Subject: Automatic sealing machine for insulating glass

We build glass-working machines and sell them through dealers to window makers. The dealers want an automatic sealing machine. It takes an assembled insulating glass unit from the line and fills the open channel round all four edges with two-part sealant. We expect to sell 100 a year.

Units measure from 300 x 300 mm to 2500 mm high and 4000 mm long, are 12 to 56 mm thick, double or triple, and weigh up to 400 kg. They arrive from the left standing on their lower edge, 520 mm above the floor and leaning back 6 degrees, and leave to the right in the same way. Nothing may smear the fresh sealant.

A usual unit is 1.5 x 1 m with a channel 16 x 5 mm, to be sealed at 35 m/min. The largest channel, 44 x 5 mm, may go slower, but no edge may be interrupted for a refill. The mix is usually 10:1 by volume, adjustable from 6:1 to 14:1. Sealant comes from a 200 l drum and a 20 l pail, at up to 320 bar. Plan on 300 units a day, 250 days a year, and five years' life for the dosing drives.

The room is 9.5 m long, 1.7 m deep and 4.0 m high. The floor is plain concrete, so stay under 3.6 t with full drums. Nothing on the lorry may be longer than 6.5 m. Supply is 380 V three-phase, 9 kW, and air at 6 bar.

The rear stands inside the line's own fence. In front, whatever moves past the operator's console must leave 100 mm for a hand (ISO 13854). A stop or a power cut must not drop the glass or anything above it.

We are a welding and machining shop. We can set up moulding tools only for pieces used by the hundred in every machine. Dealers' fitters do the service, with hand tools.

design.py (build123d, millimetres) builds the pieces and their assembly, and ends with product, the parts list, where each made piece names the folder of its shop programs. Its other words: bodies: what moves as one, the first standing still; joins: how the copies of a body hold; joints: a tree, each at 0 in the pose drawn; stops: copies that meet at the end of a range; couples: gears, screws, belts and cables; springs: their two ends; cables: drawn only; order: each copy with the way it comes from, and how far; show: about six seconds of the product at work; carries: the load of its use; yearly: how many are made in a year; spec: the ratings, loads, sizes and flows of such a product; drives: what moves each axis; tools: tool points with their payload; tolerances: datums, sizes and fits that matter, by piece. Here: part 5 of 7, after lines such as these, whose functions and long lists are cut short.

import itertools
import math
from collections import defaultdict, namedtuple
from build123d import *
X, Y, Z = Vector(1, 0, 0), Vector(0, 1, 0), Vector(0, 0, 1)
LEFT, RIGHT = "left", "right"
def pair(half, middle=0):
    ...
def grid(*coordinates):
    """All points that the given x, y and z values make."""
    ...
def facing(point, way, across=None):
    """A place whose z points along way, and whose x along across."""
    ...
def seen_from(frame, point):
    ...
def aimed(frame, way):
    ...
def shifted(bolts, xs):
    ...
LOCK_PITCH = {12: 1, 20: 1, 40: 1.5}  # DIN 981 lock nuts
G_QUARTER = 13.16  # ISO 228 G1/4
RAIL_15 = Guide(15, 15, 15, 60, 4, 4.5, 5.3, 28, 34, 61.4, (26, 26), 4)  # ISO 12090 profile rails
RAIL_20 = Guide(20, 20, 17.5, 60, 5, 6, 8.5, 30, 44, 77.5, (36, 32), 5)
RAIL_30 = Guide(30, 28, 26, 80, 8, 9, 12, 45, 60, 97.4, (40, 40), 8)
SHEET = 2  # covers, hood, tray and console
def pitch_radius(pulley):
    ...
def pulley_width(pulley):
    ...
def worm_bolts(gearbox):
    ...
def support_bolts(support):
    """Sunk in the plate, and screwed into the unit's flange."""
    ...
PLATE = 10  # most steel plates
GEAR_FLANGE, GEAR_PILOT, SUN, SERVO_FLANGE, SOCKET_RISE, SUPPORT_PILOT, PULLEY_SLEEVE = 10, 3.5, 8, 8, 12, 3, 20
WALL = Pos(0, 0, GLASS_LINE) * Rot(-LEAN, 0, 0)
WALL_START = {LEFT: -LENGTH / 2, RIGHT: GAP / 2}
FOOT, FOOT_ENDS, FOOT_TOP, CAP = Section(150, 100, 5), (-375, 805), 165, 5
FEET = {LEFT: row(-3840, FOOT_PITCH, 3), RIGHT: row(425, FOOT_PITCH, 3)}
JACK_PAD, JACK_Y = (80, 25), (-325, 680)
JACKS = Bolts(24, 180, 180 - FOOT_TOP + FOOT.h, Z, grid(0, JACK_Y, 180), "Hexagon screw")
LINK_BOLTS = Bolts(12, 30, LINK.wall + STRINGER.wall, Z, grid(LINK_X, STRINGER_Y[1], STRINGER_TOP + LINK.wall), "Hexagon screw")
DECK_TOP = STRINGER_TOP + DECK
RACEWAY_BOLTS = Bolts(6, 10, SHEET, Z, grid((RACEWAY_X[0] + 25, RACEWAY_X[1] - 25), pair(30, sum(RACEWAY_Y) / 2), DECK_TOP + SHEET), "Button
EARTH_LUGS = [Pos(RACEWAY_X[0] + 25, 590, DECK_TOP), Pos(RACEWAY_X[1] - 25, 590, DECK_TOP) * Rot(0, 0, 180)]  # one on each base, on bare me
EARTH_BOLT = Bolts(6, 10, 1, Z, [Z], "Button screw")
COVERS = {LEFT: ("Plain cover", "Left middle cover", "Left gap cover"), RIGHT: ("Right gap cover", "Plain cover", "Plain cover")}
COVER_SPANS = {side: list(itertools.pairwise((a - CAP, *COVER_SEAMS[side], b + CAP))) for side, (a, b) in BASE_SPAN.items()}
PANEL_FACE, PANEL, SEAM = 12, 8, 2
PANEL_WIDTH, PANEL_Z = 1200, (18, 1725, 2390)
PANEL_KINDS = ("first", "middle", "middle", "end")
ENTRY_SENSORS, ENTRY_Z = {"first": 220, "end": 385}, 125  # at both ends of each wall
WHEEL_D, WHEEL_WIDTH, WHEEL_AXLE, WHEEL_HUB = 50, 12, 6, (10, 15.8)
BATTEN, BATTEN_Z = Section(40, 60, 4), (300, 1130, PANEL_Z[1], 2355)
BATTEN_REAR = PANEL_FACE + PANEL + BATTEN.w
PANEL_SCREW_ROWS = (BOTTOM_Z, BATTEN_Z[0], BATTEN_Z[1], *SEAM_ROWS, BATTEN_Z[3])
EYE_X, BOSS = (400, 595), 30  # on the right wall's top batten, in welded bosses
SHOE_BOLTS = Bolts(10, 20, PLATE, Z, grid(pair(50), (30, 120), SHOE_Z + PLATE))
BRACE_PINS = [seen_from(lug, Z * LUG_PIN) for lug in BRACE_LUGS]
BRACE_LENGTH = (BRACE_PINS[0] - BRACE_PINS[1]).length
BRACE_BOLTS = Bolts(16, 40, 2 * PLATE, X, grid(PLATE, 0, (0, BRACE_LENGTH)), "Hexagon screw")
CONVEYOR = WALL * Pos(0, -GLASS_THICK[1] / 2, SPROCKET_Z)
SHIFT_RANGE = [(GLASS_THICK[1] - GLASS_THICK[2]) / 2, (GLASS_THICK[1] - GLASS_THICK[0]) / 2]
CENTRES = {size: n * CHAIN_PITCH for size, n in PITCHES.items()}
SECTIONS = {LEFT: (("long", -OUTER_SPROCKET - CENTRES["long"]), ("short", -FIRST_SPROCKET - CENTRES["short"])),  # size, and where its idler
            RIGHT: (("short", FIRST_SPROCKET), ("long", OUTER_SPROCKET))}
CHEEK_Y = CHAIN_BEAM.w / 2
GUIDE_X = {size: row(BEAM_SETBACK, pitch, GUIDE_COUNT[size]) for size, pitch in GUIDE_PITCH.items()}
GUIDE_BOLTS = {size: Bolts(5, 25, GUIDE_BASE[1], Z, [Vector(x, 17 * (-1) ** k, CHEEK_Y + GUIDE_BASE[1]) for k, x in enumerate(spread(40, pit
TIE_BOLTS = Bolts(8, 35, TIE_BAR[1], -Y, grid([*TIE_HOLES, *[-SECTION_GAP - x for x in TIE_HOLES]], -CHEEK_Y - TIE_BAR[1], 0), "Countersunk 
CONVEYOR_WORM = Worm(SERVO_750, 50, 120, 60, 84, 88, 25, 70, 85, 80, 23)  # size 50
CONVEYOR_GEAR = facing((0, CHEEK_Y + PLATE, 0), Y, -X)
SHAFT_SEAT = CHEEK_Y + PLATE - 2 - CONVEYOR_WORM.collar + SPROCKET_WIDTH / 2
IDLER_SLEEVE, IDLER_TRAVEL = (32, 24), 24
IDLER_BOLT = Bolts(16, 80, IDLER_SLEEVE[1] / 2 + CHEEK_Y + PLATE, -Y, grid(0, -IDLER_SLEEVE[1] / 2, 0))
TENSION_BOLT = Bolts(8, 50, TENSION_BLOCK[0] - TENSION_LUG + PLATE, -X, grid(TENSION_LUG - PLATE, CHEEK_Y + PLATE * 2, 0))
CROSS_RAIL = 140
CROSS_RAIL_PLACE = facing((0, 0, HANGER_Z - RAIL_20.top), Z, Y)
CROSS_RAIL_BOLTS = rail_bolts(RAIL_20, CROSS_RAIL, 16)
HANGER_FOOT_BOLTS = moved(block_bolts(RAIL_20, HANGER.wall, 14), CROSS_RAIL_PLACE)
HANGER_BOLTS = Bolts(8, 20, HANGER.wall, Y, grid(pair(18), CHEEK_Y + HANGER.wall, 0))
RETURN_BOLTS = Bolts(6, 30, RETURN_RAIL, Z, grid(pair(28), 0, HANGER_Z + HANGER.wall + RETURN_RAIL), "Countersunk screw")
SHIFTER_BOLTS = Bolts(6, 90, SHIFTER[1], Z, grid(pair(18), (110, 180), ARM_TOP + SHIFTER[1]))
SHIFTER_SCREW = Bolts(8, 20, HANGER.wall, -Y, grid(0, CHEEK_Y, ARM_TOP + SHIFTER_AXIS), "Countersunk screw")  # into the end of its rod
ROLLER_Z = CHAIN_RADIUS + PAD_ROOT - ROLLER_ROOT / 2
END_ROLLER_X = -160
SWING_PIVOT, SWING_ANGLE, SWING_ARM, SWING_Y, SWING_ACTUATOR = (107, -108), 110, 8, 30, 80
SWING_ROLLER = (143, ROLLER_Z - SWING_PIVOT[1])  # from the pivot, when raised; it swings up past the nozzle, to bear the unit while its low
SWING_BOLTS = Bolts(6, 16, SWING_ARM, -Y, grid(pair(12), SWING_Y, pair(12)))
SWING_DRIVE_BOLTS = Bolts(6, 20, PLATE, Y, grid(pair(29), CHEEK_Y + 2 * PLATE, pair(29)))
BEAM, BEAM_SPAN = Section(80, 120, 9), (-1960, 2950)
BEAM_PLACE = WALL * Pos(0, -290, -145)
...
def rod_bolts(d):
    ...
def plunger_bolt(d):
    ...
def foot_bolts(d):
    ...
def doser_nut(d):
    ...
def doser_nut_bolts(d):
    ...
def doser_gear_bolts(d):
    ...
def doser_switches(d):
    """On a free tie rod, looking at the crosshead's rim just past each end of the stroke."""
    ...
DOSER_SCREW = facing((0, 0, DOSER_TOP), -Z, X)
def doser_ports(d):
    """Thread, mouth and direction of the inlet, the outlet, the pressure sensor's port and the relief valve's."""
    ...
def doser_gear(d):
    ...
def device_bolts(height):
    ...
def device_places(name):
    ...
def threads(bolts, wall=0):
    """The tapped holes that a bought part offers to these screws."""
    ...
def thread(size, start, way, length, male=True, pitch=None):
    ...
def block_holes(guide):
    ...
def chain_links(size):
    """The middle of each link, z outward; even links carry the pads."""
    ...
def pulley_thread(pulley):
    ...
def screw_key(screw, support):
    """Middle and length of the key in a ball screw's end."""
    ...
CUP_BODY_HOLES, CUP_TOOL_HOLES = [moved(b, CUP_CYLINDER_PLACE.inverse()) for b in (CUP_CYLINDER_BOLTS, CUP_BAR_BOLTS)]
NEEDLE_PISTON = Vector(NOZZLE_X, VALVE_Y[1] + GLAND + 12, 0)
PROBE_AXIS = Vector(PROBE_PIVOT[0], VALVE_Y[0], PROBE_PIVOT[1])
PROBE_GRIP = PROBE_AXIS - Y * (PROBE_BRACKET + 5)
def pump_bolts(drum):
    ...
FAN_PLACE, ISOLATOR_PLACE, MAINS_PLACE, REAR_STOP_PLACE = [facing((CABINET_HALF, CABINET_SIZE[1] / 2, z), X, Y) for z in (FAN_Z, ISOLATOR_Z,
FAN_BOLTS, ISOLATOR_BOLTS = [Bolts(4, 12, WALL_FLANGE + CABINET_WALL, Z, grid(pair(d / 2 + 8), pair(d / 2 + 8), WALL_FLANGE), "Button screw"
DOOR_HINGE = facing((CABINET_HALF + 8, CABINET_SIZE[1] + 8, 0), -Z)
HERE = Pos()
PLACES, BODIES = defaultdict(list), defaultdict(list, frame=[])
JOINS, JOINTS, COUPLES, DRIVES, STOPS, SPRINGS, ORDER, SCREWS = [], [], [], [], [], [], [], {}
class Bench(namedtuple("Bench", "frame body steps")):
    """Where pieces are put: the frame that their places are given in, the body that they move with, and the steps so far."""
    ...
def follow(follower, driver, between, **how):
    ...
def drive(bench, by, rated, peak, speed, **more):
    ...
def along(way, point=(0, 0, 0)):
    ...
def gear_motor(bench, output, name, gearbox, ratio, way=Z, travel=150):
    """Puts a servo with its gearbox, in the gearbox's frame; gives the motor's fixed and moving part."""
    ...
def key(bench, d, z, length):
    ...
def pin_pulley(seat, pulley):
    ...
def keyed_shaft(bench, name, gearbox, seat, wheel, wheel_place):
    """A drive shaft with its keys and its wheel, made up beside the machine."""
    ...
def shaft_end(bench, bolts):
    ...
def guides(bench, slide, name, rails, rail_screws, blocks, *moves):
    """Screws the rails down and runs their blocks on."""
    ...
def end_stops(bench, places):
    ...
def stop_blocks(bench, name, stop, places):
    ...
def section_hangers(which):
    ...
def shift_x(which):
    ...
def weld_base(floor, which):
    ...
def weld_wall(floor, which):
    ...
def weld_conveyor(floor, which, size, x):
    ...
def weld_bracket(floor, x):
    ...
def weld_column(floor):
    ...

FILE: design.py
def weld_console(floor):
    bench = floor.aside()
    arm = bench.put("Console arm", -Z)
    bench.put("Console flange", Z, weld=arm)
    bench.put("Arm cap", -Y, facing((POST_ARM_X, POST_ARM_FRONT, POST_ARM_TOP - POST_ARM.h / 2), -Y, X), weld=arm)
    post = bench.put("Console post", Z, Pos(POST_X, POST_Y, KNEE_Z), weld=bench.put("Console knee", Z, KNEE, weld=arm))
    box = bench.at(CONSOLE)
    shell = box.put("Console shell", Z, weld=post)
    for way, x in ((X, 0), (-X, SHEET - CONSOLE_SIZE[0])):
        box.put("Console side", way, Pos(x, 0, 0), weld=shell)
    box.put("Console frame", -Y, weld=shell)
    return bench


def weld_hood(floor):
    bench = floor.aside().at(CARRIAGE)._replace(body="carriage")
    hood = bench.put("Hood", Z)
    for way, x in ((X, 0), (-X, -TABLE_WIDTH - SHEET)):
        bench.put("Hood side", way, Pos(x, 0, 0), weld=hood)
    return bench


def v_roller(bench, name, seat, plate, spacer=0):
    """A roller on a shoulder screw, in front of the plate that it is screwed into."""
    place = along(-Y, seat)
    if spacer:
        bench.put("Roller spacer", -Y, place, 100)
    bench.joint(name, "hinge", place).put("V roller", -Y, place * Pos(0, 0, spacer + SWING_Y), 100)
    bench.put(f"Shoulder screw 16x{2 * SWING_Y + spacer:.0f}", -Y, place, 100)
    bench.put("Thin nut M12", Y, along(Y, Vector(seat) + Y * plate), 15)


def conveyor_gear(which, size):
    """The last drive is turned over, so that its motor stands out past the end of the base."""
    return Pos(CENTRES[size], 0, 0) * CONVEYOR_GEAR * Rot(0, 0, 180 * ((which, size) == (RIGHT, "long")))


def fit_section(bench, which, size, first):
    name, centres = f"{which} {size} conveyor", CENTRES[size]
    bench.put_all(f"{size.title()} chain guide", grid(GUIDE_X[size], 0, 0), Z)
    bench.screw(shifted(GUIDE_BOLTS[size], GUIDE_X[size]))
    gear = bench.at(conveyor_gear(which, size))
    shaft = gear.joint(name, "hinge")
    drive(shaft, gear_motor(gear, shaft, "Conveyor", CONVEYOR_WORM, 20), 34, 60, 900)  # peak as limited in the drive
    gear.screw(worm_bolts(CONVEYOR_WORM))
    group = shaft.aside()
    sprocket = keyed_shaft(group, "Conveyor shaft", CONVEYOR_WORM, SHAFT_SEAT, "Drive sprocket", Pos(0, 0, -CHEEK_Y - PLATE))
    shaft.mount(f"{name} shaft", group, -Z, 160)
    shaft_end(shaft, shaft_bolts(CONVEYOR_WORM, SHAFT_SEAT)[1])
    axle = facing((0, 0, 0), Y, -X)
    idler = bench.joint(f"{name} idler", "hinge", axle)
    bench.put("Tension block", Y)
    bench.put("Idler spacer", -Y, along(Y, Y * (IDLER_SLEEVE[1] / 2)))
    wheel = idler.copy("Idler sprocket", axle)
    bench.step([wheel, bench.copy("Sprocket sleeve", axle)], -Y)
    bench.screw(IDLER_BOLT)
    bench.screw(TENSION_BOLT)
    chain = bench.put(f"{size.title()} chain", None)
    follow(idler, shaft, [wheel, sprocket], belt=chain)
    for link in chain_links(size)[::2]:
        bench.put("V pad", aimed(link, Z), link, 30, snap=chain)
    if first:
        v_roller(bench, f"{which} entry roller", (END_ROLLER_X, CHEEK_Y, ROLLER_Z), PLATE, CHEEK_Y - SWING_Y)
    elif which == LEFT:
        pivot = bench.at(Pos(centres + SWING_PIVOT[0], 0, SWING_PIVOT[1]))
        arm = pivot.joint("swing arm", "hinge", along(-Y), range=[0, SWING_ANGLE]).at(Rot(0, SWING_ANGLE, 0))
        actuator = [pivot.copy("Swing actuator"), arm.copy("Swing output")]
        pivot.step(actuator, Y)
        pivot.screw(SWING_DRIVE_BOLTS)
        drive(arm, actuator, 10, 12, 180)  # for the swing; the glass is borne by the toggle, past its centre
        arm.put("Swing arm", -Y)
        arm.screw(SWING_BOLTS)
        v_roller(arm, "gap roller", (SWING_ROLLER[0], SWING_Y, SWING_ROLLER[1]), SWING_ARM)


def fit_shift(floor, which):
    """What carries a side's conveyors; it goes on before the wall stands over its screws."""
    base, hangers = floor.at(CONVEYOR), [Pos(x, 0, 0) for x in section_hangers(which)]
    middle = Pos(shift_x(which), 0, 0)
    shift = base.joint(f"{which} shift", "slide", middle * CROSS_RAIL_PLACE * along(X, Z * 10), range=SHIFT_RANGE)
    rails = [hanger * CROSS_RAIL_PLACE for hanger in hangers]
    guides(base, shift, "Cross", rails, CROSS_RAIL_BOLTS, rails, Y * CROSS_RAIL, Z * 100, -Y * 500)
    shift.put_all("Hanger", hangers, Z)
    shift.screw(HANGER_FOOT_BOLTS, hangers)
    cylinder = [base.copy("Shift cylinder", middle), shift.copy("Shift rod", middle)]
    base.step(cylinder, [Y * 40, Z * 200, Y * 800])
    base.screw(SHIFTER_BOLTS, [middle])
    shift.screw(SHIFTER_SCREW, [middle])
    drive(shift, cylinder, 1500, 2000, 10)
    long = shift.at(Pos(dict(SECTIONS[which])["long"], 0, 0))
    long.put("Return rail", [Z * 30, -Y * 400])
    long.screw(shifted(RETURN_BOLTS, hanger_xs("long")))
    return shift


def fit_conveyors(shift, which, weldments):
    for (size, x), weldment in zip(SECTIONS[which], weldments):
        fit_section(weldment, which, size, (size, x) == SECTIONS[which][0])
        shift.mount(f"{which} {size} conveyor", weldment, [Z * 45, -Y * 400])
    shift.screw(HANGER_BOLTS, [Pos(x, 0, 0) for x in section_hangers(which)], then=[Z * 120, -Y * 400])
    tie = shift.at(Pos(SECTIONS[which][1][1], 0, 0))
    tie.put("Tie bar", -Y)
    tie.screw(TIE_BOLTS)


def fit_wall_frame(floor, which, weldment):
    feet = [Pos(x, 0, 0) for x in FEET[which]]
    floor.at(WALL).mount(f"{which} wall frame", weldment, [Z * 250, -Y * 600])
    floor.screw(SHOE_BOLTS, feet, travel=200)
    braces = [foot * facing(BRACE_PINS[1], BRACE_PINS[0] - BRACE_PINS[1], X) for foot in feet]
    for x, place in zip(FEET[which], braces):
        brace = floor.aside().at(place)
        brace.put_all("Brace tongue", [HERE, Pos(0, 0, BRACE_LENGTH) * Rot(180, 0, 0)], X, weld=brace.put("Brace", Y))
        floor.mount(f"brace at {x}", brace, Y, 150)
    floor.screw(BRACE_BOLTS, braces, nuts="Nut")


def fit_panels(floor, which):
    for k, kind in enumerate(PANEL_KINDS):
        bay = floor.at(WALL * Pos(WALL_START[which] + k * PANEL_WIDTH, 0, 0))
        for upper in (False, True):
            panel = bay.put(f"{'Upper' if upper else 'Lower'} {kind} panel", -Y)
            bay.screw(panel_bolts(kind, tier_rows(PANEL_SCREW_ROWS, upper)))
            spots = wheel_spots(kind, upper)
            holders = bay.put_all("Wheel holder", [facing((x, PANEL_FACE, z), -Y, X) for x, z in spots], -Y, 40, snap=panel)
            bay.put_all("Wall wheel", [Vector(x, WHEEL_D / 2, z) for x, z in spots], -Y, 60, snap=holders)
        if kind in ENTRY_SENSORS:
            bay.put("Entry sensor", Y, along(-Y, (ENTRY_SENSORS[kind], PANEL_FACE, ENTRY_Z)), 30)
            bay.put("Sensor nut M18", Y, along(Y, (ENTRY_SENSORS[kind], PANEL_FACE + PANEL, ENTRY_Z)), 45)
    if which == RIGHT:
        floor.at(WALL * Pos(WALL_START[RIGHT], 0, 0)).put_all("Eye bolt", grid(EYE_X, BATTEN_REAR - BATTEN.w / 2, BATTEN_Z[3] + BATTEN.h / 2 + PLATE), Z, 30)


def fit_carriage(floor, brackets, hood):
    for (which, x), bracket in brackets.items():
        floor.mount(f"{which} bracket at {x}", bracket, [-Y * 40, Z * 300])
    places = [Pos(x, 0, 0) for _, x in brackets]
    floor.screw(BRACKET_BOLTS, places)
    floor.put("Cable tray", -Y)
    floor.screw(shifted(TRAY_BOLTS, TRAY_FEET))
    beam = floor.aside().at(BEAM_PLACE)
    beam.put("Front beam", Z)
    slide = beam.at(Pos(CARRIAGE_X, 0, 0)).joint("carriage", "slide", along(X, (0, BEAM_FACE - 10, 0)), range=[x + over - CARRIAGE_X for x, over in zip(CARRIAGE_ENDS, pair(OVERRUN))])  # from buffer to buffer
    guides(beam, slide, "Beam", BEAM_RAILS, BEAM_RAIL_BOLTS, CARRIAGE_BLOCKS, X * 2 * BEAM_RAIL)
    end_stops(beam, CARRIAGE_STOPS)
    gear = beam.at(CARRIAGE_GEAR)
    shaft = gear.joint("carriage pulley", "hinge")
    beam.put("Drive plate", -Y)
    beam.screw(DRIVE_PLATE_BOLTS)
    drive(slide, gear_motor(gear, shaft, "Carriage", CARRIAGE_WORM, 10), 830, 2400, 667)
    gear.screw(worm_bolts(CARRIAGE_WORM))
    gear.put("Rating plate", Z, travel=20, glue="Carriage gearbox-1")
    group, seat = shaft.aside(), Pos(0, 0, BEAM_FACE - PLATE)
    pulley = keyed_shaft(group, "Carriage shaft", CARRIAGE_WORM, pulley_width(CARRIAGE_PULLEY), "Carriage pulley", seat)
    pin_pulley(group.at(seat), CARRIAGE_PULLEY)
    shaft.mount("carriage shaft", group, -Z, 150)
    shaft_end(shaft, shaft_bolts(CARRIAGE_WORM, pulley_width(CARRIAGE_PULLEY))[1])
    for bolts, y in zip(IDLER_PLATE_BOLTS, (0, BEAM.w + PLATE)):
        beam.put("Idler plate", bolts.way, Pos(0, y, 0), 50)
        beam.screw(bolts)
    axle = facing((IDLER_X, 0, PULLEY_Z), -Y, X)
    idler = beam.joint("carriage idler", "hinge", axle)
    wheel = idler.copy("Carriage idler", axle)
    beam.step([wheel, beam.copy("Carriage idler sleeve", axle)], Z)
    beam.screw(BEAM_IDLER_BOLT, nuts="Nut")
    slide.put("Carriage plate", -Y)
    slide.screw(CARRIAGE_BOLTS, CARRIAGE_BLOCKS)
    clamps = slide.put_all("Belt clamp", CARRIAGE_CLAMPS, Z)
    belt = gear.put("Carriage belt", None, seat)
    follow(shaft, slide, [pulley, clamps[0]], ratio=-math.degrees(1 / pitch_radius(CARRIAGE_PULLEY)), belt=belt)
    follow(idler, shaft, [wheel, pulley], belt=belt)
    table = slide.aside()
    table.put("Carriage table", Z)
    table.put("Cup riser", Z)
    table.screw(RISER_BOLTS)
    table.put("Thickness gauge", -X)
    table.screw(GAUGE_BOLTS)
    slide.mount("carriage table", table, Z)
    slide.screw(TABLE_BOLTS)
    for place in CARRIAGE_CLAMPS:
        slide.screw(clamp_bolts(place))
    slide.put("Ejector", Z)
    slide.screw(EJECTOR_BOLTS)
    cups = slide.joint("cups", "slide", CUP_CYLINDER_PLACE, range=[0, CUP_STROKE])
    cylinder = [slide.copy("Cup cylinder", CUP_CYLINDER_PLACE), cups.copy("Cup rods", CUP_CYLINDER_PLACE)]
    slide.step(cylinder, Z)
    slide.screw(CUP_CYLINDER_BOLTS)
    drive(cups, cylinder, 480, 640, 200)
    cups.put("Cup bar", Z)
    cups.screw(CUP_BAR_BOLTS)
    cups.put_all("Vacuum cup", [along(Y, p) for p in grid(pair(CUP_X), CUP_BAR_Y + CUP_BAR[2], CUP_Z)], Y, 30)
    cups.put_all("Cup fitting", [along(-Y, p) for p in grid(pair(CUP_X), CUP_BAR_Y, CUP_Z)], -Y, 30)
    slide.mount("hood", hood, Z, 250)
    for bolts in HOOD_BOLTS:
        slide.screw(bolts)
    slide.put("Tow arm", -Y)
    slide.screw(TOW_BOLTS)
    floor.mount("front beam", beam, [Z * 20, -Y * 500])
    floor.at(BEAM_PLACE).screw(SEAT_BOLTS, places, then=[-Y * 85, Z * 300])
    floor.put("Cable chain", None, DRAG_PLACE)
    floor.screw(DRAG_BOLTS, nuts="Nut")


def fit_console(floor, weldment):
    floor.mount("console stand", weldment, -Y, 200)
    floor.screw(POST_BOLTS)
    box = floor.at(CONSOLE)
    box.put("Console grommet", Z, Pos(0, CONSOLE_WAY, SHEET), 20, snap="Console shell-1")
    for handle in map(box.at, HANDLES):
        handle.put("Handle", Z)
        handle.screw(HANDLE_BOLTS)
    face = box.aside()
    face.put("Console face", Y)
    touchscreen = [face.copy("Touch panel"), face.copy("Display")]
    face.step(touchscreen, -Y)
    JOINS.append([*touchscreen, "glue"])
    face.screw(SCREEN_BOLTS)
    face.put_all("Legend plate", [facing(p, -Y, X) for p in grid(BUTTON_X, -FACE, BUTTON_Z)], -Y, 60)
    *buttons, stop = [facing(p, -Y, X) for p in grid(BUTTON_X, -FACE - LEGEND[2], BUTTON_Z)]
    for name, place in zip(("Start button", "Push button", "Push button", "Stop button"), (*buttons, stop)):
        face.put(name, -Y, place, 60)
    face.put_all("Button nut", [along(Y, p) for p in grid(BUTTON_X, 0, BUTTON_Z)], Y, 60)
    box.mount("console face", face, -Y, 100)
    box.screw(FACE_BOLTS)


def build_spindle(bench):
    """The housing with its spindle, drive and swivel; gives the spindle's bench."""
    turn = bench.joint("nozzle turn", "hinge", along(-Y, Y * HOUSING_Y[0]), range=[0, 270])
    housing = bench.put("Spindle housing", Z)
    bench.put("Stop pin", -Y, along(-Y, stop_pin_at(1, HOUSING_Y[0] + 12)), 40, press=housing)
    bearings = [facing(Y * y, way, X) for y, way in zip(HOUSING_Y, (Y, -Y))]
    for place, way in zip(bearings, (-Y, Y)):
        bench.step([bench.copy("Bearing cup", place), turn.copy("Bearing cone", place)], way, 40)
        turn.put("Nilos ring", way, place, 40)
    bench.put("Hose cup", -Y)
    bench.screw(HOSE_CUP_BOLTS)
    turn.put("Spindle", -Y, ALONG_Y, 260)
    turn.put("Spindle nut", Y, facing(Y * SPINDLE_NUT_Y, Y, X))
    bench.put("Head plate", Y)
    bench.screw(HEAD_PLATE_BOLTS)
    gear = bench.at(TURN_GEAR)
    pinion = gear.joint("turn pulley", "hinge")
    drive(turn, gear_motor(gear, pinion, "Turn", TURN_PLANET, 10), 34, 100, 600)
    gear.screw(TURN_GEAR_BOLTS, nuts="Flange nut")
    key(turn.at(ALONG_Y), SPINDLE_PULLEY.bore, *SPINDLE_KEY)
    wheels = []
    for seat, name, pulley, way in ((pinion.at(Pos(0, 0, HOUSING_Y[1] - TURN_BELT_Y)), "Turn pulley", TURN_PULLEY, -Z), (turn.at(ALONG_Y * Pos(0, 0, TURN_BELT_Y)), "Spindle pulley", SPINDLE_PULLEY, Z)):
        wheels.append(seat.put(name, way, travel=100))
        pin_pulley(seat, pulley)
    follow(pinion, turn, wheels, belt=bench.put("Turn belt", None, Rot(0, -TURN_ANGLE, 0) * facing(Y * TURN_BELT_Y, -Y, X)))
    bench.step([bench.copy("Swivel body", ALONG_Y), turn.copy("Swivel stem", ALONG_Y)], Y, 40)
    tube, mixer = bench.aside(), along(-X, (MIXER_X, SWIVEL_PORT, 0))
    pipe = tube.put("Mixer tube", Z, mixer)
    tube.put("Sealing nut M26", X, along(-X, (-SWIVEL_HALF, SWIVEL_PORT, 0)), 40)
    bench.mount("mixer tube", tube, -X, 40)
    bracket = bench.aside()
    bracket.put("Mixer bush", -X, along(-X, (BRACKET_SPAN[0], SWIVEL_PORT, 0)), 30, snap=bracket.put("Mixer bracket", Z), press=pipe)
    bench.mount("mixer bracket", bracket, -X, 80)
    bench.screw(MIXER_BOLTS)
    bench.put("Sealing nut M26", -X, along(X, (MIXING_X, SWIVEL_PORT, 0)), 40)
    bench.put("Mixer cartridge", -X, mixer, 360)
    block = bench.at(Pos(MIXING_X, SWIVEL_PORT, 0))
    block.put("Mixing block", -X, travel=40)
    block.put("Base check valve", -Z, along(-Z, (MIXING_INLET, 0, -MIXING_BLOCK[1] / 2)), 30)
    block.put("Hardener check valve", -X, along(-X, X * -MIXING_BLOCK[0]), 30)
    bench.put("Head valves", -Y)
    bench.screw(HEAD_VALVE_BOLTS)
    mast = bench.at(Pos(MAST_X, HOUSING_Y[1] + HEAD_PLATE / 2, HEAD_TOP))
    mast.put("Stud M8x25", Z, Pos(0, 0, 13), 30)
    mast.put("Sensor mast", Z, travel=30)
    seats_at = (Z * MAST[1], X * (LOW_SENSOR_X - MAST_X))
    mast.put_all("Thin nut M8", seats_at, Z, 30)
    mast.put_all("Edge sensor", [p + Z * 4 for p in seats_at], Z, 30)
    slide = bench.aside()
    slide.put("Cross slide", X)
    slide.put("Slide dog", X)
    slide.screw(SLIDE_DOG_BOLTS)
    bench.mount("cross slide", slide, X)
    bench.put_all("Dowel 8x24", [along(X, p - X * (DOWEL[1] / 2)) for p in HOUSING_DOWELS], X, 40, press=housing)
    bench.screw(HOUSING_BOLTS)
    return turn


def build_tip(bench):
    """The nozzle with its sprung shoe."""
    floor, nozzle = NOZZLE_FACE + OUTLET_SUNK, bench.put("Nozzle", Z)
    pins = [along(-X, p) for p in grid(floor, SLIPPER_PINS, 0)]
    bench.put_all("Outlet bush", [along(-X, p) for p in grid(floor, NOZZLE_OUTLETS, 0)], -X, 20, press=nozzle)
    springs = bench.put_all("Shoe spring", pins, -X, 20)
    slide = bench.joint("nozzle shoe", "slide", along(X, (SLIPPER_X[1], NOZZLE_OUTLETS[0], 0)), range=[0, SLIPPER_STROKE])
    shoe = slide.put("Nozzle shoe", -X, travel=20)
    screws = bench.put_all("Shoulder screw 6x16", pins, -X, 40)
    STOPS.extend({"joint": slide.body, "at": at, "between": [shoe, other]} for at, other in ((0, screws[0]), (SLIPPER_STROKE, nozzle)))
    for spring, y in zip(springs, SLIPPER_PINS):
        SPRINGS.append({"copy": spring, **{end: [on.body, list(seen_from(bench.frame, (x, y, 0)))] for end, on, x in (("from", bench, floor), ("to", slide, SLIPPER_X[1]))}})
    return bench


def build_nozzle(turn):
    valve = turn.aside()
    valve.put("Valve block", Z)
    valve.put("Gallery plug", X, along(X, (VALVE_X[1], FEED_GALLERY + 1, 0)), 30)
    arm = valve.aside()
    stem = arm.put("Nozzle arm", Z, ARM_AXIS)
    arm.put_all("Arm O-ring", [ARM_AXIS * along(way, Z * y) for y, way in zip(ARM_RINGS, (Z, -Z))], None)
    for pin, way in zip(ARM_PINS, (-Y, Y)):
        arm.put("Dowel 4x12", way, along(way, pin - way * (SMALL_PIN[1] / 2)), 20, press=stem)
    valve.mount("nozzle arm", arm, -Y, 30)
    valve.screw(ARM_BOLTS)
    valve.mount("nozzle", build_tip(valve.aside()), -Y, 30)
    valve.screw(NOZZLE_BOLTS)
    valve.put("Needle seal", Y, along(-Y, (NOZZLE_X, VALVE_Y[1], 0)), 30)
    valve.put("Needle gland", Y)
    needle = valve.joint("needle", "slide", along(Y, NEEDLE_PISTON), range=[0, NEEDLE_STROKE])
    cylinder = needle.aside()
    parts = [valve.copy("Needle cylinder"), needle.copy("Needle piston")]
    cylinder.step(parts, Y)
    cylinder.put("Needle", -Y, ARM_AXIS, 30)
    valve.mount("needle cylinder", cylinder, Y, 80)
    valve.screw(NEEDLE_BOLTS)
    drive(needle, parts, 1060, 1410, 100)
    valve.put("Probe bracket", -Y)
    valve.screw(PROBE_BOLTS)
    probe = valve.joint("depth probe", "hinge", along(Y, PROBE_AXIS), range=[-20, 0], holds_by="load")
    valve.step([valve.copy("Probe sensor"), probe.copy("Probe shaft")], Y, 60)
    valve.screw(PROBE_SENSOR_BOLTS)
    plate = turn.aside()
    disc = plate.put("Rotary disc", -Y)
    plate.put("Stop pin", -Y, along(Y, stop_pin_at(0, DISC_Y[0])), 40, press=disc)
    plate.put("Disc grommet", -Y, along(-Y, spiral_end(1, DISC_Y[0])), 30, snap=disc)
    corner = turn.joint("corner plate", "slide", CORNER_PLACE, range=[0, CORNER_STROKE])
    parts = [turn.copy("Corner cylinder", CORNER_PLACE), corner.copy("Corner rods", CORNER_PLACE)]
    plate.step(parts, -Y, 250)
    plate.screw(CORNER_BOLTS)
    drive(corner, parts, 180, 250, 300)
    turn.mount("rotary disc", plate, -Y)
    turn.screw(DISC_BOLTS)
    feed, tube = turn.aside(), facing(Y * VALVE_Y[1], Y, X)
    feed.put("Feed tube", Y, tube)
    feed.put_all("Feed O-ring", [tube * along(way, Z * z) for z, way in zip(FEED_RINGS, (Z, -Z))], None)
    turn.mount("feed tube", feed, -Y, 40)
    turn.put_all("Valve post", [along(Y, (p.X, VALVE_Y[1], p.Z)) for p in VALVE_BOLTS.points], -Y)
    turn.mount("nozzle valve", valve, -Y, 150)
    turn.screw(VALVE_BOLTS)
    probe = probe._replace(steps=turn.steps)
    probe.put("Depth probe", -Y, travel=60)
    probe.put("Set screw M3x3", Z, Pos(PROBE_GRIP + Z * (PROBE_D / 2 + 3)), 20)
    corner.put("Corner plate", -Y)
    corner.screw(CARRIER_BOLTS)
    corner.put("Corner knife", [Z * 10, -X * 120])
    corner.screw(KNIFE_BOLTS)


def fit_support(bench, spindle, name, plate, frame, screw, support):
    """The support unit is locked on the ball screw's journal while a spanner still reaches its nut; the plate goes over both."""
    unit = bench.at(frame)
    unit.step([unit.copy(f"{name} support"), spindle.copy(f"{name} support rings")], -Z, 250)
    spindle.put(f"{name} lock nut", -Z, along(-Z, Z * -SUPPORT_PILOT), 120)
    key(spindle, screw.end, *screw_key(screw, support))
    bench.put(plate, aimed(frame, -Z))
    unit.screw(support_bolts(support))

def fit_column(floor, weldment):
    column = weldment.at(WALL)
    lift = weldment.at(HEAD).joint("lift", "slide", Pos(COLUMN_X - 15, sum(COLUMN_Y) / 2, 0), range=[z - HEAD_Z for z in LIFT_ENDS])
    column.put_all("Dowel 4x12", [along(X, p - X * PIN_HEIGHT) for p in RAIL_PINS], -X, 20, press="Rail plate-1")
    guides(column, lift, "Lift", LIFT_RAILS, LIFT_RAIL_BOLTS, LIFT_BLOCKS, Z * LIFT_RAIL)
    stop_blocks(column, "Lift", LIFT_STOP, LIFT_STOPS)
    gear, seat = column.at(LIFT_GEAR), Pos(0, 0, LIFT_BELT_X - LIFT_GEAR.position.X)
    shaft = gear.joint("lift pulley", "hinge")
    gear.put_all("Coach bolt", [facing(p, -Z, X) for p in seats(LIFT_GEAR_BOLTS)], [-Z * 35, X * 250])
    pulley = shaft.put("Lift pulley", X, seat)
    drive(lift, gear_motor(gear, shaft, "Lift", LIFT_PLANET, 20), 2050, 5900, 680, brake=True)
    gear.put_all("Flange nut M8", LIFT_GEAR_BOLTS.points, Z, 20)
    pin_pulley(shaft.at(seat), LIFT_PULLEY)
    jack = column.aside()
    jack.screw(LIFT_JACK)
    jack.put("Thin nut M10", Z, along(-Z, JACK_LUG), 50)
    column.mount("jack screw", jack, [-Z * 35, X * 100])
    axle = facing((LIFT_BELT_X, LIFT_PULLEY_Y, LIFT_TOP - LIFT_CENTRES), X, Z)
    idler = column.joint("lift idler", "hinge", axle)
    wheel = idler.copy("Lift idler", axle)
    column.step([wheel, column.copy("Lift idler sleeve", axle)], [aimed(WALL.inverse(), move) for move in (Z * 40, Y * 200)])
    column.screw(LIFT_IDLER_BOLT)
    clamp = lift.put("Lift clamp", Y, LIFT_CLAMP)
    belt = column.put("Lift belt", None, axle)
    column.step([column.copy("Balance cylinder"), lift.copy("Balance slider")], -X)
    column.screw(BALANCER_BOLTS)
    follow(shaft, lift, [pulley, clamp], ratio=math.degrees(1 / pitch_radius(LIFT_PULLEY)), belt=belt)
    follow(idler, shaft, [wheel, pulley], belt=belt)
    plate = lift.aside()
    plate.put("Lift plate", -X)
    plate.put("Stop dog", X)
    plate.screw(DOG_BOLT)
    lift.put("Balance link", -X)
    lift.mount("lift plate", plate, -X)
    lift.screw(LIFT_BLOCK_BOLTS, LIFT_BLOCKS)
    lift.screw(BALANCE_BOLTS)
    traverse = lift.joint("traverse", "slide", along(Y, (LIFT_PLATE_X - 8, sum(SLIDE_Y) / 2, 0)), range=TRAVERSE_RANGE)
    guides(lift, traverse, "Traverse", TRAVERSE_RAILS, TRAVERSE_RAIL_BOLTS, TRAVERSE_BLOCKS, Y * TRAVERSE_RAIL)
    stop_blocks(lift, "Traverse", TRAVERSE_STOP, TRAVERSE_STOPS)
    head = traverse.aside()
    turn = build_spindle(head)
    build_nozzle(turn)
    screw = lift.at(SCREW_PLACE).joint("traverse screw", "hinge")
    parts = [screw.copy("Traverse screw"), head.copy("Traverse nut", TRAVERSE_NUT)]
    head.step(parts, Y, 160)
    head.screw(TRAVERSE_NUT_BOLTS, [TRAVERSE_NUT])
    follow(screw, traverse, parts, ratio=360 / TRAVERSE_SCREW.lead, unit=True)
    traverse.mount("head", head, -X, 400)
    traverse.screw(SLIDE_BOLTS, TRAVERSE_BLOCKS)
    fit_support(lift, screw, "Traverse", "Rear plate", SCREW_PLACE, TRAVERSE_SCREW, TRAVERSE_SUPPORT)
    lift.screw(REAR_BOLTS)
    lift.screw(clamp_bolts(LIFT_CLAMP, TWIN_CLAMP))
    lift.put("Tie post", Y)
    lift.screw(TIE_POST_BOLTS)
    lift.put("Earth lug", Y, LIFT_LUG)
    lift.screw(EARTH_BOLT, [LIFT_LUG])
    motor = lift.at(TRAVERSE_MOTOR)
    rotor = motor.joint("traverse rotor", "hinge")
    parts = [motor.copy("Traverse motor"), rotor.copy("Traverse rotor")]
    motor.step(parts, Z, 40)
    motor.screw(TRAVERSE_MOTOR_BOLTS, nuts="Flange nut")
    drive(traverse, parts, 1400, 1400, 250)  # peak as limited in the drive
    wheels = []
    for shaft, name, pulley in ((rotor, "Traverse motor pulley", MOTOR_PULLEY), (screw, "Traverse screw pulley", SCREW_PULLEY)):
        seat = shaft.at(Pos(0, 0, TRAVERSE_BELT_Z))
        wheels.append(seat.put(name, -Z, travel=40))
        pin_pulley(seat, pulley)
    follow(rotor, screw, wheels, belt=lift.put("Traverse belt", None, SCREW_PLACE * Pos(0, 0, TRAVERSE_BELT_Z) * Rot(0, 0, TRAVERSE_ANGLE)))
    column.put("Lift chain", None, LIFT_CHAIN_PLACE)
    column.screw(LIFT_CHAIN_BOLTS)
    floor.mount("column", weldment, Z)
    floor.screw(COLUMN_BOLTS, travel=120)
    floor.put_all("Dowel 8x24", [along(-Z, p - Z * (COLUMN_FLANGE[2] - DOWEL[1] / 2)) for p in COLUMN_DOWELS], Z, 40, press="Column flange-1")


def fit_doser(floor, name, ratio, newtons, speed):
    d = DOSERS[name]
    bench, size = floor.at(Pos(d.x, DOSER_Y, DECK_TOP)), ROD_SCREW[d.rod]
    bench.put(f"{name} block", Z)
    bench.screw(anchor_bolts(d))
    for fitting, (_, mouth, way) in zip((f"{name} inlet valve", f"{name} outlet valve", "Pressure sensor", "Relief valve"), doser_ports(d)):
        bench.put(fitting, way, facing(mouth, way, Z), 30)
    barrel = bench.aside()
    barrel.put(f"{name} barrel", Z)
    barrel.put(f"{name} O-ring", None, Pos(0, 0, BARREL_RING))
    barrel.put(f"{name} guide ring", Z, Pos(0, 0, BARREL_TOP - PACKING - GUIDE_RING[1]), 80)
    barrel.put(f"{name} packing", Z, Pos(0, 0, BARREL_TOP - PACKING), 60)
    bench.mount(f"{name} barrel", barrel, Z, 40)
    bench.put_all(f"{name} stud", stud_points(d, DOSER_BLOCK - ROD_STUD), Z, 40)
    bench.put(f"{name} gland plate", Z, travel=60)
    bench.put_all(f"Nut M{d.stud}", stud_points(d, BARREL_TOP + GLAND_PLATE), Z, 40)
    bench.put_all(f"Stud M{size}x{2 * ROD_STUD}", rod_points(d, DOSER_BLOCK + ROD_STUD), Z, 40)
    rods = bench.put_all(f"{name} tie rod", rod_points(d, 0), Z, 40)
    for place in doser_switches(d):
        bench.put(f"{name} limit switch", Z, place, 640, clamp=rods[1])
    plunger = bench.joint(f"{name.lower()} doser", "slide", along(-Z, Z * RAM_TOP), range=[0, DOSER_STROKE + DOSER_OVERRUN])  # it doses over the stroke; the overrun lies past its limit switch
    screw = bench.at(DOSER_SCREW).joint(f"{name.lower()} screw", "hinge", along(-Z))
    ram = plunger.aside()
    ram.put(f"{name} ram foot", Z)
    ram.put(f"{name} plunger", -Z)
    ram.screw(plunger_bolt(d))
    ram.put(f"{name} ram", Z)
    ram.screw(foot_bolts(d))
    crosshead = ram.put(f"{name} crosshead", Z)
    ram.put_all(f"{name} guide bush", rod_points(d, RAM_TOP + CROSSHEAD)[::3], Z, 40, press=crosshead)
    parts = [screw.copy(f"{name} ball screw"), ram.copy(f"{name} ball nut", doser_nut(d))]
    ram.step(parts, Z, 670)
    ram.screw(doser_nut_bolts(d), [doser_nut(d)])
    follow(screw, plunger, parts, ratio=360 / d.screw.lead, unit=True)
    plunger.mount(f"{name} ram", ram, Z, 1490)
    fit_support(bench, screw, name, f"{name} top plate", DOSER_SCREW, d.screw, d.support)
    bench.screw(rod_bolts(d))
    gear = bench.at(doser_gear(d))
    drive(plunger, gear_motor(gear, screw, name, d.gearbox, ratio), newtons, 2.5 * newtons, speed)
    gear.screw(doser_gear_bolts(d))


def fit_supplies(floor):
    for name, (x, drum, _) in PUMPS.items():
        place = floor.at(Pos(x, PUMP_Y, DECK_TOP))
        pump = place.put(f"{name} pump", Y, travel=700)
        place.screw(pump_bolts(drum))
        place.put(f"{name} drum", Y, Pos(0, 0, PUMP_PLATE), 700, rests=pump)
    cabinet = floor.at(CABINET)
    cabinet.put("Cabinet", Y, travel=400)
    cabinet.screw(CABINET_BOLTS)
    cabinet.put("Transformer", Y, travel=300)
    cabinet.screw(TRANSFORMER_BOLTS)
    plate = cabinet.aside()
    plate.put("Mounting plate", Y)
    for name, (size, *_) in DEVICES.items():
        plate.put_all(name, device_places(name), Y)
        plate.screw(device_bolts(size[1]), device_places(name))
    ducts = [Pos(0, 0, z) for z in DUCT_Z]
    plate.put_all("Wiring duct", ducts, Y)
    plate.screw(DUCT_BOLTS, ducts)
    cabinet.mount("mounting plate", plate, Y, 320)
    cabinet.screw(MOUNT_BOLTS)
    for name, place, bolts in (("Filter fan", FAN_PLACE, FAN_BOLTS), ("Isolator", ISOLATOR_PLACE, ISOLATOR_BOLTS)):
        cabinet.put(name, X, place, 80)
        cabinet.screw(bolts, [place], "Nut")
    for name, nut, place in (("Mains gland", "Gland nut", MAINS_PLACE), ("Stop button", "Button nut", REAR_STOP_PLACE)):
        cabinet.put(name, X, place, 60)
        cabinet.put(nut, -X, along(-X, place.position - X * CABINET_WALL), 50)
    cabinet.joint("cabinet door", "hinge", DOOR_HINGE, range=[0, 120], holds_by="hand").put("Cabinet door", Z, travel=40)
    floor.put("Air unit", Z, AIR_UNIT)
    floor.screw(AIR_BOLTS, [AIR_UNIT])
    floor.put("Dump valve", Z, DUMP_VALVE)
    floor.screw(DUMP_BOLTS, [DUMP_VALVE])
    floor.put("Raceway", Z)
    floor.screw(RACEWAY_BOLTS)
    floor.put_all("Earth lug", EARTH_LUGS, Z)
    floor.screw(EARTH_BOLT, EARTH_LUGS)


def plan():
    floor, sides = Bench(HERE, "frame", ORDER), (LEFT, RIGHT)
    bases, walls = [{which: welded(floor, which) for which in sides} for welded in (weld_base, weld_wall)]
    conveyors = {which: [weld_conveyor(floor._replace(body=f"{which} shift"), which, *section) for section in SECTIONS[which]] for which in sides}
    brackets = {(which, x): weld_bracket(floor, x) for which in sides for x in BRACKET_X[which]}
    for which in sides:
        floor.mount(f"{which} base", bases[which], Z)
    feet = [Pos(x, 0, 0) for which in sides for x in FEET[which]]
    floor.screw(JACKS, feet)
    floor.put_all("Thin nut M24", [along(-Z, (foot.position.X, y, FOOT_TOP - FOOT.h - JACK_PAD[1])) for foot in feet for y in JACK_Y], -Z, 60)
    fit_column(floor, weld_column(floor))
    fit_doser(floor, "Base", 25, 119000, 21)
    fit_doser(floor, "Hardener", 16, 10800, 31)
    fit_supplies(floor)
    shifts = {which: fit_shift(floor, which) for which in sides}
    for which in sides:
        fit_wall_frame(floor, which, walls[which])
    floor.at(WALL).screw(STAY_BOLTS)
    floor.put("Centre link", Y)
    floor.screw(LINK_BOLTS)
    for way in (X, -X):  # in through the stringers' open ends
        floor.put_all("Nut M12", [along(-Z, p) for p in seats(LINK_BOLTS) if p.dot(way) < 0], [-Z * 25, way * 200])
    for which in sides:
        fit_conveyors(shifts[which], which, conveyors[which])
        fit_panels(floor, which)
        for name, (start, end) in zip(COVERS[which], COVER_SPANS[which]):
            floor.put(name, Z - Y, Pos(start, 0, 0))
            floor.screw(cover_bolts(start, end))
    fit_carriage(floor, brackets, weld_hood(floor))
    fit_console(floor, weld_console(floor))


def copies(name, piece):
    return [place * piece for place in PLACES[name]]


# ================================================================ what the pieces are
STEEL, SHEET_STEEL, C45, CHROME_MOLY, STAINLESS = "mild steel S235", "steel DC01", "steel C45", "alloy steel 42CrMo4", "stainless steel 303"
ALUMINIUM, LAMINATE = "aluminium 6061-T6", "phenolic laminate"
MAGENTA, DARK_GREY, LIGHT_GREY, BLACK, BLUE = "#c4145a paint", "#4b4d52 paint", "#c9c8c2 paint", "#1c1c1f paint", "#27479c paint"
WALL_GREY, RED, BLACK_ANODISED, ZINC, BLACKENED, NICKEL = "#6b6c70 plastic", "#8e1f35 plastic", "#202024 anodised", "zinc steel", "blackened steel", "nickel"
CONVEYOR_DRIVE = "servo motor 220 V 750 W 2.4 N m, absolute encoder, on worm gearbox size 50, 20:1"
CARRIAGE_DRIVE = "servo motor 220 V 1 kW 3.2 N m, absolute encoder, on worm gearbox size 75, 10:1"
LIFT_DRIVE = "servo motor 220 V 1.5 kW 4.8 N m, absolute encoder, 24 V spring brake 8 N m, on planetary gearbox size 115, 20:1"
TRAVERSE_DRIVE = "servo motor 220 V 400 W 1.27 N m, absolute encoder"
TURN_DRIVE = "servo motor 220 V 400 W 1.27 N m, absolute encoder, on planetary gearbox size 60, 10:1"
BASE_DRIVE = "servo motor 220 V 3 kW 14.3 N m, absolute encoder, on planetary gearbox size 142, 25:1, hollow output"
HARDENER_DRIVE = "servo motor 220 V 400 W 1.27 N m, absolute encoder, on planetary gearbox size 60, 16:1, hollow output"
SHIFT_DRIVE = "self-locking electric cylinder 24 V 40 W, 1.5 kN, 25 stroke, with encoder and end switches"
SWING_DRIVE = "air swing actuator with toggle, bore 40, 110 degrees, 10 N m at 6 bar, holds 180 N m when raised, with end switches"
CUP_DRIVE = "guided air cylinder 32 x 100 with air-applied rod clamp 600 N and end switches"
CORNER_DRIVE = "guided air cylinder 20 x 65 with end switches"
NEEDLE_DRIVE = "compact air cylinder 50 x 10, double-acting, with closing spring 450 N, rod tapped M6"
BALANCE_CYLINDER, ANGLE_SENSOR = "rodless air cylinder 40 x 2770", "angle sensor 24 V with return spring, 20 degrees"
ROTARY_UNION = "rotary union for sealant with its own sealed bearing and carbide face seal, stem M22x1.5 with seal, port M26x1.5, 400 bar"
IDLER_SPROCKET, SPINDLE_BEARING = "idler sprocket C2060, 10 teeth, with sealed ball bearing, bore 16", "taper roller bearing 32008"
TOUCHSCREEN, ENCLOSURE = "touch panel 10 inch, 24 V, Ethernet", "steel enclosure 800 x 1200 x 300 with lift-off door, earth studs and clamping cable entry"
BUTTON_THREAD, SMALL_THREAD = [thread(22, Vector(), -Z, 18)], [thread(SMALL_PORT, Vector(), -Z, 12)]
SCREW_STANDARDS = {"Cap screw": "ISO4762", "Button screw": "ISO7380", "Countersunk screw": "ISO10642", "Hexagon screw": "ISO4017"}


def made(material, finish, planned=None):
    return {"material": material, "finish": finish, **({"threads": planned} if planned else {})}


def bought(name, material, finish, grams=None, tapped_holes=None):
    return {"bought": name, "material": material, "finish": finish, **({"grams": grams} if grams else {}), **({"threads": tapped_holes} if tapped_holes else {})}


def o_ring(d):
    return bought(f"seal set for 400 bar: O-ring {d - 2 * RING_DEPTH:g} x 2, FKM, with a cut and contoured PTFE back-up ring", "rubber FKM", "black rubber")


def rail(guide, length, block=False):
    kilonewtons, per_metre, block_grams = {15: (11.4, 1450, 180), 20: (17.8, 2210, 300), 30: (38.7, 4470, 880)}[guide.size]
    name = f"profile rail and carriage {guide.size}, standard, {length} long, {kilonewtons} kN"
    return bought(name, "steel", "steel", block_grams, threads(block_holes(guide))) if block else bought(name, "steel", "steel", round(per_metre * length / 1000))


def pulley(wheel, axle=0):
    name = f"timing pulley HTD {wheel.pitch}M, {wheel.teeth} teeth, {wheel.belt} mm belt" + ", no flanges" * (not wheel.flanged)
    if axle:
        return bought(f"{name}, idler with sealed ball bearings, bore {axle}", "steel", "steel")
    metal = "steel" if wheel.pitch == 8 else "aluminium"
    return bought(f"{name}, bore {wheel.bore}, keyway", metal, metal, None, pulley_thread(wheel))


def belt(name, grams):
    return {**bought(f"timing belt {name}", "rubber", "black rubber", grams), "flexible": True}


def nut(name, size, height, pitch=None, material="steel", finish=ZINC):
    return bought(name, material, finish, None, [thread(size, Vector(), Z, height, False, pitch)])


def lock_nut(size, height):
    return nut(f"bearing lock nut M{size}x{LOCK_PITCH[size]} with locking screw", size, height, LOCK_PITCH[size], finish=BLACKENED)


def ball_screw(screw, support=None):
    locking = support and [thread(screw.journal, Z * -support.nut_length, Z, support.nut_length, pitch=LOCK_PITCH[screw.journal])]
    return bought(f"ball screw and nut {screw.d} x {screw.lead}, {screw.kilonewtons} kN dynamic, {screw.thread} of thread, ends machined", "steel", "steel", None, locking)


def support_unit(screw, support, housing=False):
    return bought(f"flanged support unit, bore {screw.journal}, with {support.bearings}", "steel", BLACKENED, None, housing and threads(support_bolts(support)))


plan()
PIECES = {
    # bases
    "Left base beam": made(STEEL, MAGENTA),
    "Right base beam": made(STEEL, MAGENTA),
    "Beam cap": made(STEEL, MAGENTA),
    "Foot tube": made(STEEL, MAGENTA),
    "Foot cap": made(STEEL, MAGENTA),
    "Levelling pad": made(STEEL, MAGENTA),
    "Front stringer": made(STEEL, MAGENTA),
    "Rear stringer": made(STEEL, MAGENTA),
    "Centre link": made(STEEL, MAGENTA),
    "Pump deck": made(STEEL, MAGENTA),
    "Doser deck": made(STEEL, MAGENTA),
    "Cabinet deck": made(STEEL, MAGENTA),
    "Column seat": made(STEEL, MAGENTA),
    "Upright seat": made(STEEL, MAGENTA),
    "Conveyor arm": made(STEEL, MAGENTA),
    "Rail pad": made(STEEL, MAGENTA),
    "Tray bracket": made(STEEL, MAGENTA),
    "Raceway": made("galvanised steel DX51D", ZINC),
    "Plain cover": made(SHEET_STEEL, MAGENTA),
    "Left middle cover": made(SHEET_STEEL, MAGENTA),
    "Left gap cover": made(SHEET_STEEL, MAGENTA),
    "Right gap cover": made(SHEET_STEEL, MAGENTA),
    # walls
    "Upright": made(STEEL, DARK_GREY),
    "Upright shoe": made(STEEL, DARK_GREY),
    "Batten": made(STEEL, DARK_GREY),
    "Bottom batten": made(STEEL, DARK_GREY),
    "Seam batten": made(STEEL, DARK_GREY),
    "Stay batten": made(STEEL, DARK_GREY),
    "Brace": made(STEEL, DARK_GREY),
    "Brace tongue": made(STEEL, DARK_GREY),
    "Boss": made(STEEL, DARK_GREY),
    "Tie rail": made(STEEL, DARK_GREY),
    "Brace lug": made(STEEL, DARK_GREY),
    "Lower first panel": made(LAMINATE, WALL_GREY),
    "Lower middle panel": made(LAMINATE, WALL_GREY),
    "Lower end panel": made(LAMINATE, WALL_GREY),
    "Upper first panel": made(LAMINATE, WALL_GREY),
    "Upper middle panel": made(LAMINATE, WALL_GREY),
    "Upper end panel": made(LAMINATE, WALL_GREY),
    "Wheel holder": made("PA6", "#2a2a2e plastic"),
    "Wall wheel": bought("polyurethane guide wheel 50 x 12 with ball bearing and shouldered axle", "polyurethane", "#4a2228 plastic", 38),
    "Entry sensor": bought("photoelectric sensor M18, 24 V", "brass", "black plastic", 60, [thread(18, Z * 2, -Z, 42)]),
    "Eye bolt": bought("eye bolt DIN580 M10", "steel", ZINC, 93, [thread(10, Vector(), -Z, 17)]),
    # conveyors
    "Short conveyor beam": made(STEEL, DARK_GREY),
    "Long conveyor beam": made(STEEL, DARK_GREY),
    "Drive cheek": made(STEEL, DARK_GREY),
    "Gap cheek": made(STEEL, DARK_GREY),
    "Idler cheek": made(STEEL, DARK_GREY),
    "Entry cheek": made(STEEL, DARK_GREY),
    "Tension lug": made(STEEL, DARK_GREY),
    "Tension block": made(STEEL, ZINC),
    "Idler spacer": made(STEEL, ZINC),
    "Tie bar": made(STEEL, DARK_GREY),
    "Hanger": made(STEEL, DARK_GREY),
    "Return rail": made("stainless steel 304", "stainless steel"),
    "Short chain guide": made("HDPE", "black plastic"),
    "Long chain guide": made("HDPE", "black plastic"),
    "Conveyor shaft": made(C45, BLACKENED),
    "V pad": made("PA6", RED),
    "V roller": made("acetal (POM)", RED),
    "Roller spacer": made(STEEL, ZINC),
    "Swing arm": made(STEEL, DARK_GREY),
    "Short chain": bought("double-pitch conveyor chain C2060, 62 pitches, with attachments", "steel", "steel", 5600),
    "Long chain": bought("double-pitch conveyor chain C2060, 142 pitches, with attachments", "steel", "steel", 12800),
    "Drive sprocket": bought("sprocket C2060, 10 teeth, bore 25, keyway 8", C45, "steel", 1250),
    "Idler sprocket": bought(IDLER_SPROCKET, C45, "steel", 1150),
    "Sprocket sleeve": bought(IDLER_SPROCKET, "steel", "steel", 150),
    "Conveyor motor": bought(CONVEYOR_DRIVE, "aluminium", BLACK, 2100),
    "Conveyor rotor": bought(CONVEYOR_DRIVE, "steel", "steel", 1000),
    "Conveyor gearbox": bought(CONVEYOR_DRIVE, "aluminium", BLUE, 2400, threads(worm_bolts(CONVEYOR_WORM))),
    "Conveyor output": bought(CONVEYOR_DRIVE, "steel", "steel", 900),
    "Cross rail": rail(RAIL_20, CROSS_RAIL),
    "Cross block": rail(RAIL_20, CROSS_RAIL, block=True),
    "Shift cylinder": bought(SHIFT_DRIVE, "aluminium", "aluminium", 1600),
    "Shift rod": bought(SHIFT_DRIVE, "stainless steel", "chrome", 300, threads(SHIFTER_SCREW)),
    "Swing actuator": bought(SWING_DRIVE, "aluminium", "aluminium", 900),
    "Swing output": bought(SWING_DRIVE, "steel", "steel", 250, threads(SWING_BOLTS)),
    "Shoulder screw 16x60": bought("shoulder screw 16 x 60, M12, ISO 7379, 12.9", "steel", BLACKENED, 145, [thread(12, Vector(), -Z, 18)]),
    "Shoulder screw 16x70": bought("shoulder screw 16 x 70, M12, ISO 7379, 12.9", "steel", BLACKENED, 160, [thread(12, Vector(), -Z, 18)]),
    # front beam and glass carriage
    "Bracket plate": made(STEEL, DARK_GREY),
    "Bracket gusset": made(STEEL, DARK_GREY),
    "Bracket seat": made(STEEL, DARK_GREY),
    "Chain rest": made(STEEL, DARK_GREY),
    "Front beam": made("aluminium 6063-T6", "aluminium"),
    "Drive plate": made(STEEL, ZINC),
    "Idler plate": made(ALUMINIUM, "aluminium"),
    "End stop": made("structural steel S355", ZINC),
    "Carriage shaft": made(C45, BLACKENED),
    "Carriage plate": made(ALUMINIUM, "aluminium"),
    "Carriage table": made(ALUMINIUM, "aluminium"),
    "Belt clamp": made(ALUMINIUM, "aluminium"),
    "Cup riser": made(STEEL, LIGHT_GREY),
    "Cup bar": made(ALUMINIUM, "aluminium"),
    "Hood": made(SHEET_STEEL, LIGHT_GREY),
    "Hood side": made(SHEET_STEEL, LIGHT_GREY),
    "Tow arm": made(STEEL, BLACK),
    "Cable tray": made(SHEET_STEEL, MAGENTA),
    "Beam rail": rail(RAIL_20, BEAM_RAIL),
    "Beam block": rail(RAIL_20, BEAM_RAIL, block=True),
    "Buffer": bought("rubber buffer 20 x 15, M6 stud", "rubber", "black rubber", 14, [thread(6, Vector(), -Z, BUFFER_STUD)]),
    "Limit switch": bought("optical limit sensor M8, fixed focus 15 mm, 24 V", "stainless steel", "stainless steel", 15, [thread(8, Z * 2, -Z, 28, pitch=1)]),
    "Carriage motor": bought(CARRIAGE_DRIVE, "aluminium", BLACK, 2500),
    "Carriage rotor": bought(CARRIAGE_DRIVE, "steel", "steel", 1400),
    "Carriage gearbox": bought(CARRIAGE_DRIVE, "aluminium", BLUE, 6200, threads(worm_bolts(CARRIAGE_WORM))),
    "Carriage output": bought(CARRIAGE_DRIVE, "steel", "steel", 2300),
    "Rating plate": bought("self-adhesive rating plate 36 x 60", "aluminium", "aluminium", 3),
    "Carriage pulley": pulley(CARRIAGE_PULLEY),
    "Carriage idler": pulley(CARRIAGE_PULLEY, BEAM_IDLER_BOLT.size),
    "Carriage idler sleeve": pulley(CARRIAGE_PULLEY, BEAM_IDLER_BOLT.size),
    "Carriage belt": belt("HTD 8M, 30 wide, steel cords, open, 10608 long", 2200),
    "Ejector": bought("vacuum ejector with check valve and switch, pressure regulator, cylinder valve and clamp valve, 24 V", "aluminium", "black plastic", 260),
    "Thickness gauge": bought("laser distance sensor for glass, 100 to 200 mm, 24 V", "PBT", "black plastic", 60),
    "Cup cylinder": bought(CUP_DRIVE, "aluminium", "aluminium", 2000),
    "Cup rods": bought(CUP_DRIVE, "steel", "chrome", 1200, threads(CUP_TOOL_HOLES)),
    "Vacuum cup": bought("flat vacuum cup 80, G1/4, 170 N", "rubber NBR", "black rubber", 60, [thread(G_QUARTER, Vector(), -Z, 9)]),
    "Cup fitting": bought("push-in fitting G1/4 for 6 mm tube", "brass", "chrome", 18, [thread(G_QUARTER, Vector(), -Z, 8)]),
    "Cable chain": bought("cable chain 24 x 46, bend radius 100, 4550 long", "PA6", "black plastic", 3600),
    # console
    "Console flange": made(STEEL, MAGENTA),
    "Console arm": made(STEEL, MAGENTA),
    "Arm cap": made(STEEL, MAGENTA),
    "Console knee": made(STEEL, MAGENTA),
    "Console post": made(STEEL, MAGENTA),
    "Console shell": made(SHEET_STEEL, MAGENTA),
    "Console side": made(SHEET_STEEL, MAGENTA),
    "Console frame": made(STEEL, MAGENTA),
    "Console face": made("aluminium 5052-H32", "aluminium"),
    "Console grommet": bought("rubber grommet for a 35 mm hole, 35 x 28, 2 mm panel", "rubber", "black rubber"),
    "Handle": bought("bow handle 14 x 200, M6", "aluminium", "aluminium", 100, threads(HANDLE_BOLTS)),
    "Touch panel": bought(TOUCHSCREEN, "ABS", "#55585e plastic", 1100, threads(SCREEN_BOLTS)),
    "Display": bought(TOUCHSCREEN, "polycarbonate", "#9fc3dc plastic", 110),
    "Start button": bought("push button 22 mm, green, 24 V", "PA6", "#2f6b45 plastic", 45, BUTTON_THREAD),
    "Push button": bought("push button 22 mm, black, 24 V", "PA6", "#2a2a2e plastic", 45, BUTTON_THREAD),
    "Stop button": bought("emergency stop 22 mm, two break contacts, 24 V", "PA6", "#c0281e plastic", 70, BUTTON_THREAD),
    "Button nut": bought("panel nut M22x1.5", "PA6", "black plastic", 3, [thread(22, Vector(), Z, 6, False)]),
    "Legend plate": bought("legend plate 30 x 55 for a 22 mm button", "ABS", "#3b4a5c plastic", 2),
    # column
    "Column flange": made(STEEL, LIGHT_GREY),
    "Column tube": made(STEEL, LIGHT_GREY),
    "Rail plate": made(STEEL, LIGHT_GREY),
    "Foot cheek": made(STEEL, LIGHT_GREY),
    "Motor cheek": made(STEEL, LIGHT_GREY),
    "Column foot front": made(STEEL, LIGHT_GREY),
    "Column top front": made(STEEL, LIGHT_GREY),
    "Column cap": made(STEEL, DARK_GREY),
    "Column stay": made(STEEL, LIGHT_GREY),
    "Stay plate": made(STEEL, LIGHT_GREY),
    "Lift stop": made(STEEL, ZINC),
    "Jack lug": {"folder": "boss", **made(STEEL, LIGHT_GREY)},
    "Lift rail": rail(RAIL_30, LIFT_RAIL),
    "Lift block": rail(RAIL_30, LIFT_RAIL, block=True),
    "Lift motor": bought(LIFT_DRIVE, "aluminium", BLACK, 6500),
    "Lift rotor": bought(LIFT_DRIVE, "steel", "steel", 2800),
    "Lift gearbox": bought(LIFT_DRIVE, "steel", "aluminium", 4800),
    "Lift output": bought(LIFT_DRIVE, "steel", "steel", 2300),
    "Lift pulley": pulley(LIFT_PULLEY),
    "Lift idler": pulley(LIFT_PULLEY, LIFT_IDLER_BOLT.size),
    "Lift idler sleeve": pulley(LIFT_PULLEY, LIFT_IDLER_BOLT.size),
    "Lift belt": belt("HTD 8M, 30 wide, steel cords, open, 6160 long", 1280),
    "Lift buffer": bought("polyurethane buffer 30 x 30, M8 stud, 40 J", "rubber", "black rubber", 40, [thread(LIFT_STOP.stud, Vector(), -Z, BUFFER_STUD)]),
    "Flat switch": bought("inductive limit switch 30 x 18 x 10, 4 mm range, 24 V", "PBT", "black plastic", 25),
    "Lift chain": bought("cable chain 29 x 57, bend radius 75, 1750 long", "PA6", "black plastic", 1900),
    "Balance cylinder": bought(BALANCE_CYLINDER, "aluminium", "aluminium", 14000),
    "Balance slider": bought(BALANCE_CYLINDER, "aluminium", "aluminium", 800, threads(BALANCE_BOLTS)),
    # head
    "Lift plate": made(ALUMINIUM, BLACK_ANODISED),
    "Stop dog": made(STEEL, ZINC),
    "Balance link": made(ALUMINIUM, "aluminium"),
    "Rear plate": made(ALUMINIUM, BLACK_ANODISED),
    "Lift clamp": made(ALUMINIUM, "aluminium"),
    "Tie post": made(ALUMINIUM, "aluminium"),
    "Cross slide": made(ALUMINIUM, BLACK_ANODISED),
    "Traverse stop": made(STEEL, ZINC),
    "Slide dog": made(STEEL, ZINC),
    "Spindle housing": made(ALUMINIUM, "aluminium"),
    "Head plate": made(ALUMINIUM, BLACK_ANODISED),
    "Sensor mast": made(CHROME_MOLY, BLACKENED),
    "Spindle": made(CHROME_MOLY, "steel"),
    "Hose cup": made("acetal (POM)", "black plastic"),
    "Mixer bracket": made(STEEL, BLACK),
    "Swivel body": bought(ROTARY_UNION, "stainless steel", "stainless steel", 1500, [thread(MIXER_THREAD, (-SWIVEL_HALF, 0, SWIVEL_PORT), X, MIXER_PORT, False)]),
    "Swivel stem": bought(ROTARY_UNION, "stainless steel", "stainless steel", 250, [thread(BASE_PORT, Z * SPINDLE_END, -Z, 12)]),
    "Mixer tube": made(CHROME_MOLY, NICKEL, [thread(MIXER_THREAD, Z * z, Z, MIXER_END - RELIEF) for z in (-MIXER_END, MIXER[2] + RELIEF)]),
    "Mixing block": made(STAINLESS, "stainless steel", [thread(MIXER_THREAD, Vector(), -X, MIXER_PORT, False)]),
    "Rotary disc": made(ALUMINIUM, "aluminium"),
    "Feed tube": made(STAINLESS, "stainless steel"),
    "Valve post": made(ALUMINIUM, "aluminium"),
    "Valve block": made(STAINLESS, "stainless steel"),
    "Needle gland": made(ALUMINIUM, "aluminium"),
    "Needle": made("stainless steel 420", "stainless steel"),
    "Nozzle arm": made(STAINLESS, "stainless steel"),
    "Nozzle": made(STAINLESS, "stainless steel"),
    "Nozzle shoe": made("acetal (POM)", "black plastic"),
    "Shoe spring": made("stainless steel 304", "stainless steel"),
    "Probe bracket": made(ALUMINIUM, BLACK_ANODISED),
    "Depth probe": made("stainless steel 304", "stainless steel"),
    "Corner plate": made("stainless steel 304", "stainless steel"),
    "Corner knife": made("stainless steel 420", "stainless steel"),
    "Traverse rail": rail(RAIL_15, TRAVERSE_RAIL),
    "Traverse block": rail(RAIL_15, TRAVERSE_RAIL, block=True),
    "Traverse screw": ball_screw(TRAVERSE_SCREW, TRAVERSE_SUPPORT),
    "Traverse nut": ball_screw(TRAVERSE_SCREW),
    "Traverse support": support_unit(TRAVERSE_SCREW, TRAVERSE_SUPPORT, housing=True),
    "Traverse support rings": support_unit(TRAVERSE_SCREW, TRAVERSE_SUPPORT),
    "Traverse lock nut": lock_nut(TRAVERSE_SCREW.journal, TRAVERSE_SUPPORT.nut_length - SUPPORT_PILOT),
    "Traverse motor": bought(TRAVERSE_DRIVE, "aluminium", BLACK, 900),
    "Traverse rotor": bought(TRAVERSE_DRIVE, "steel", "steel", 400),
    "Traverse motor pulley": pulley(MOTOR_PULLEY),

    "Traverse screw pulley": pulley(SCREW_PULLEY),
    "Traverse belt": belt("HTD 5M, 9 wide, endless, 350 long", 12),
    "Traverse buffer": bought("polyurethane buffer 15 x 10, M4 stud", "rubber", "black rubber", 5, [thread(TRAVERSE_STOP.stud, Vector(), -Z, BUFFER_STUD)]),
    "Bearing cup": bought(SPINDLE_BEARING, "steel", "steel", 89),
    "Bearing cone": bought(SPINDLE_BEARING, "steel", "steel", 181),
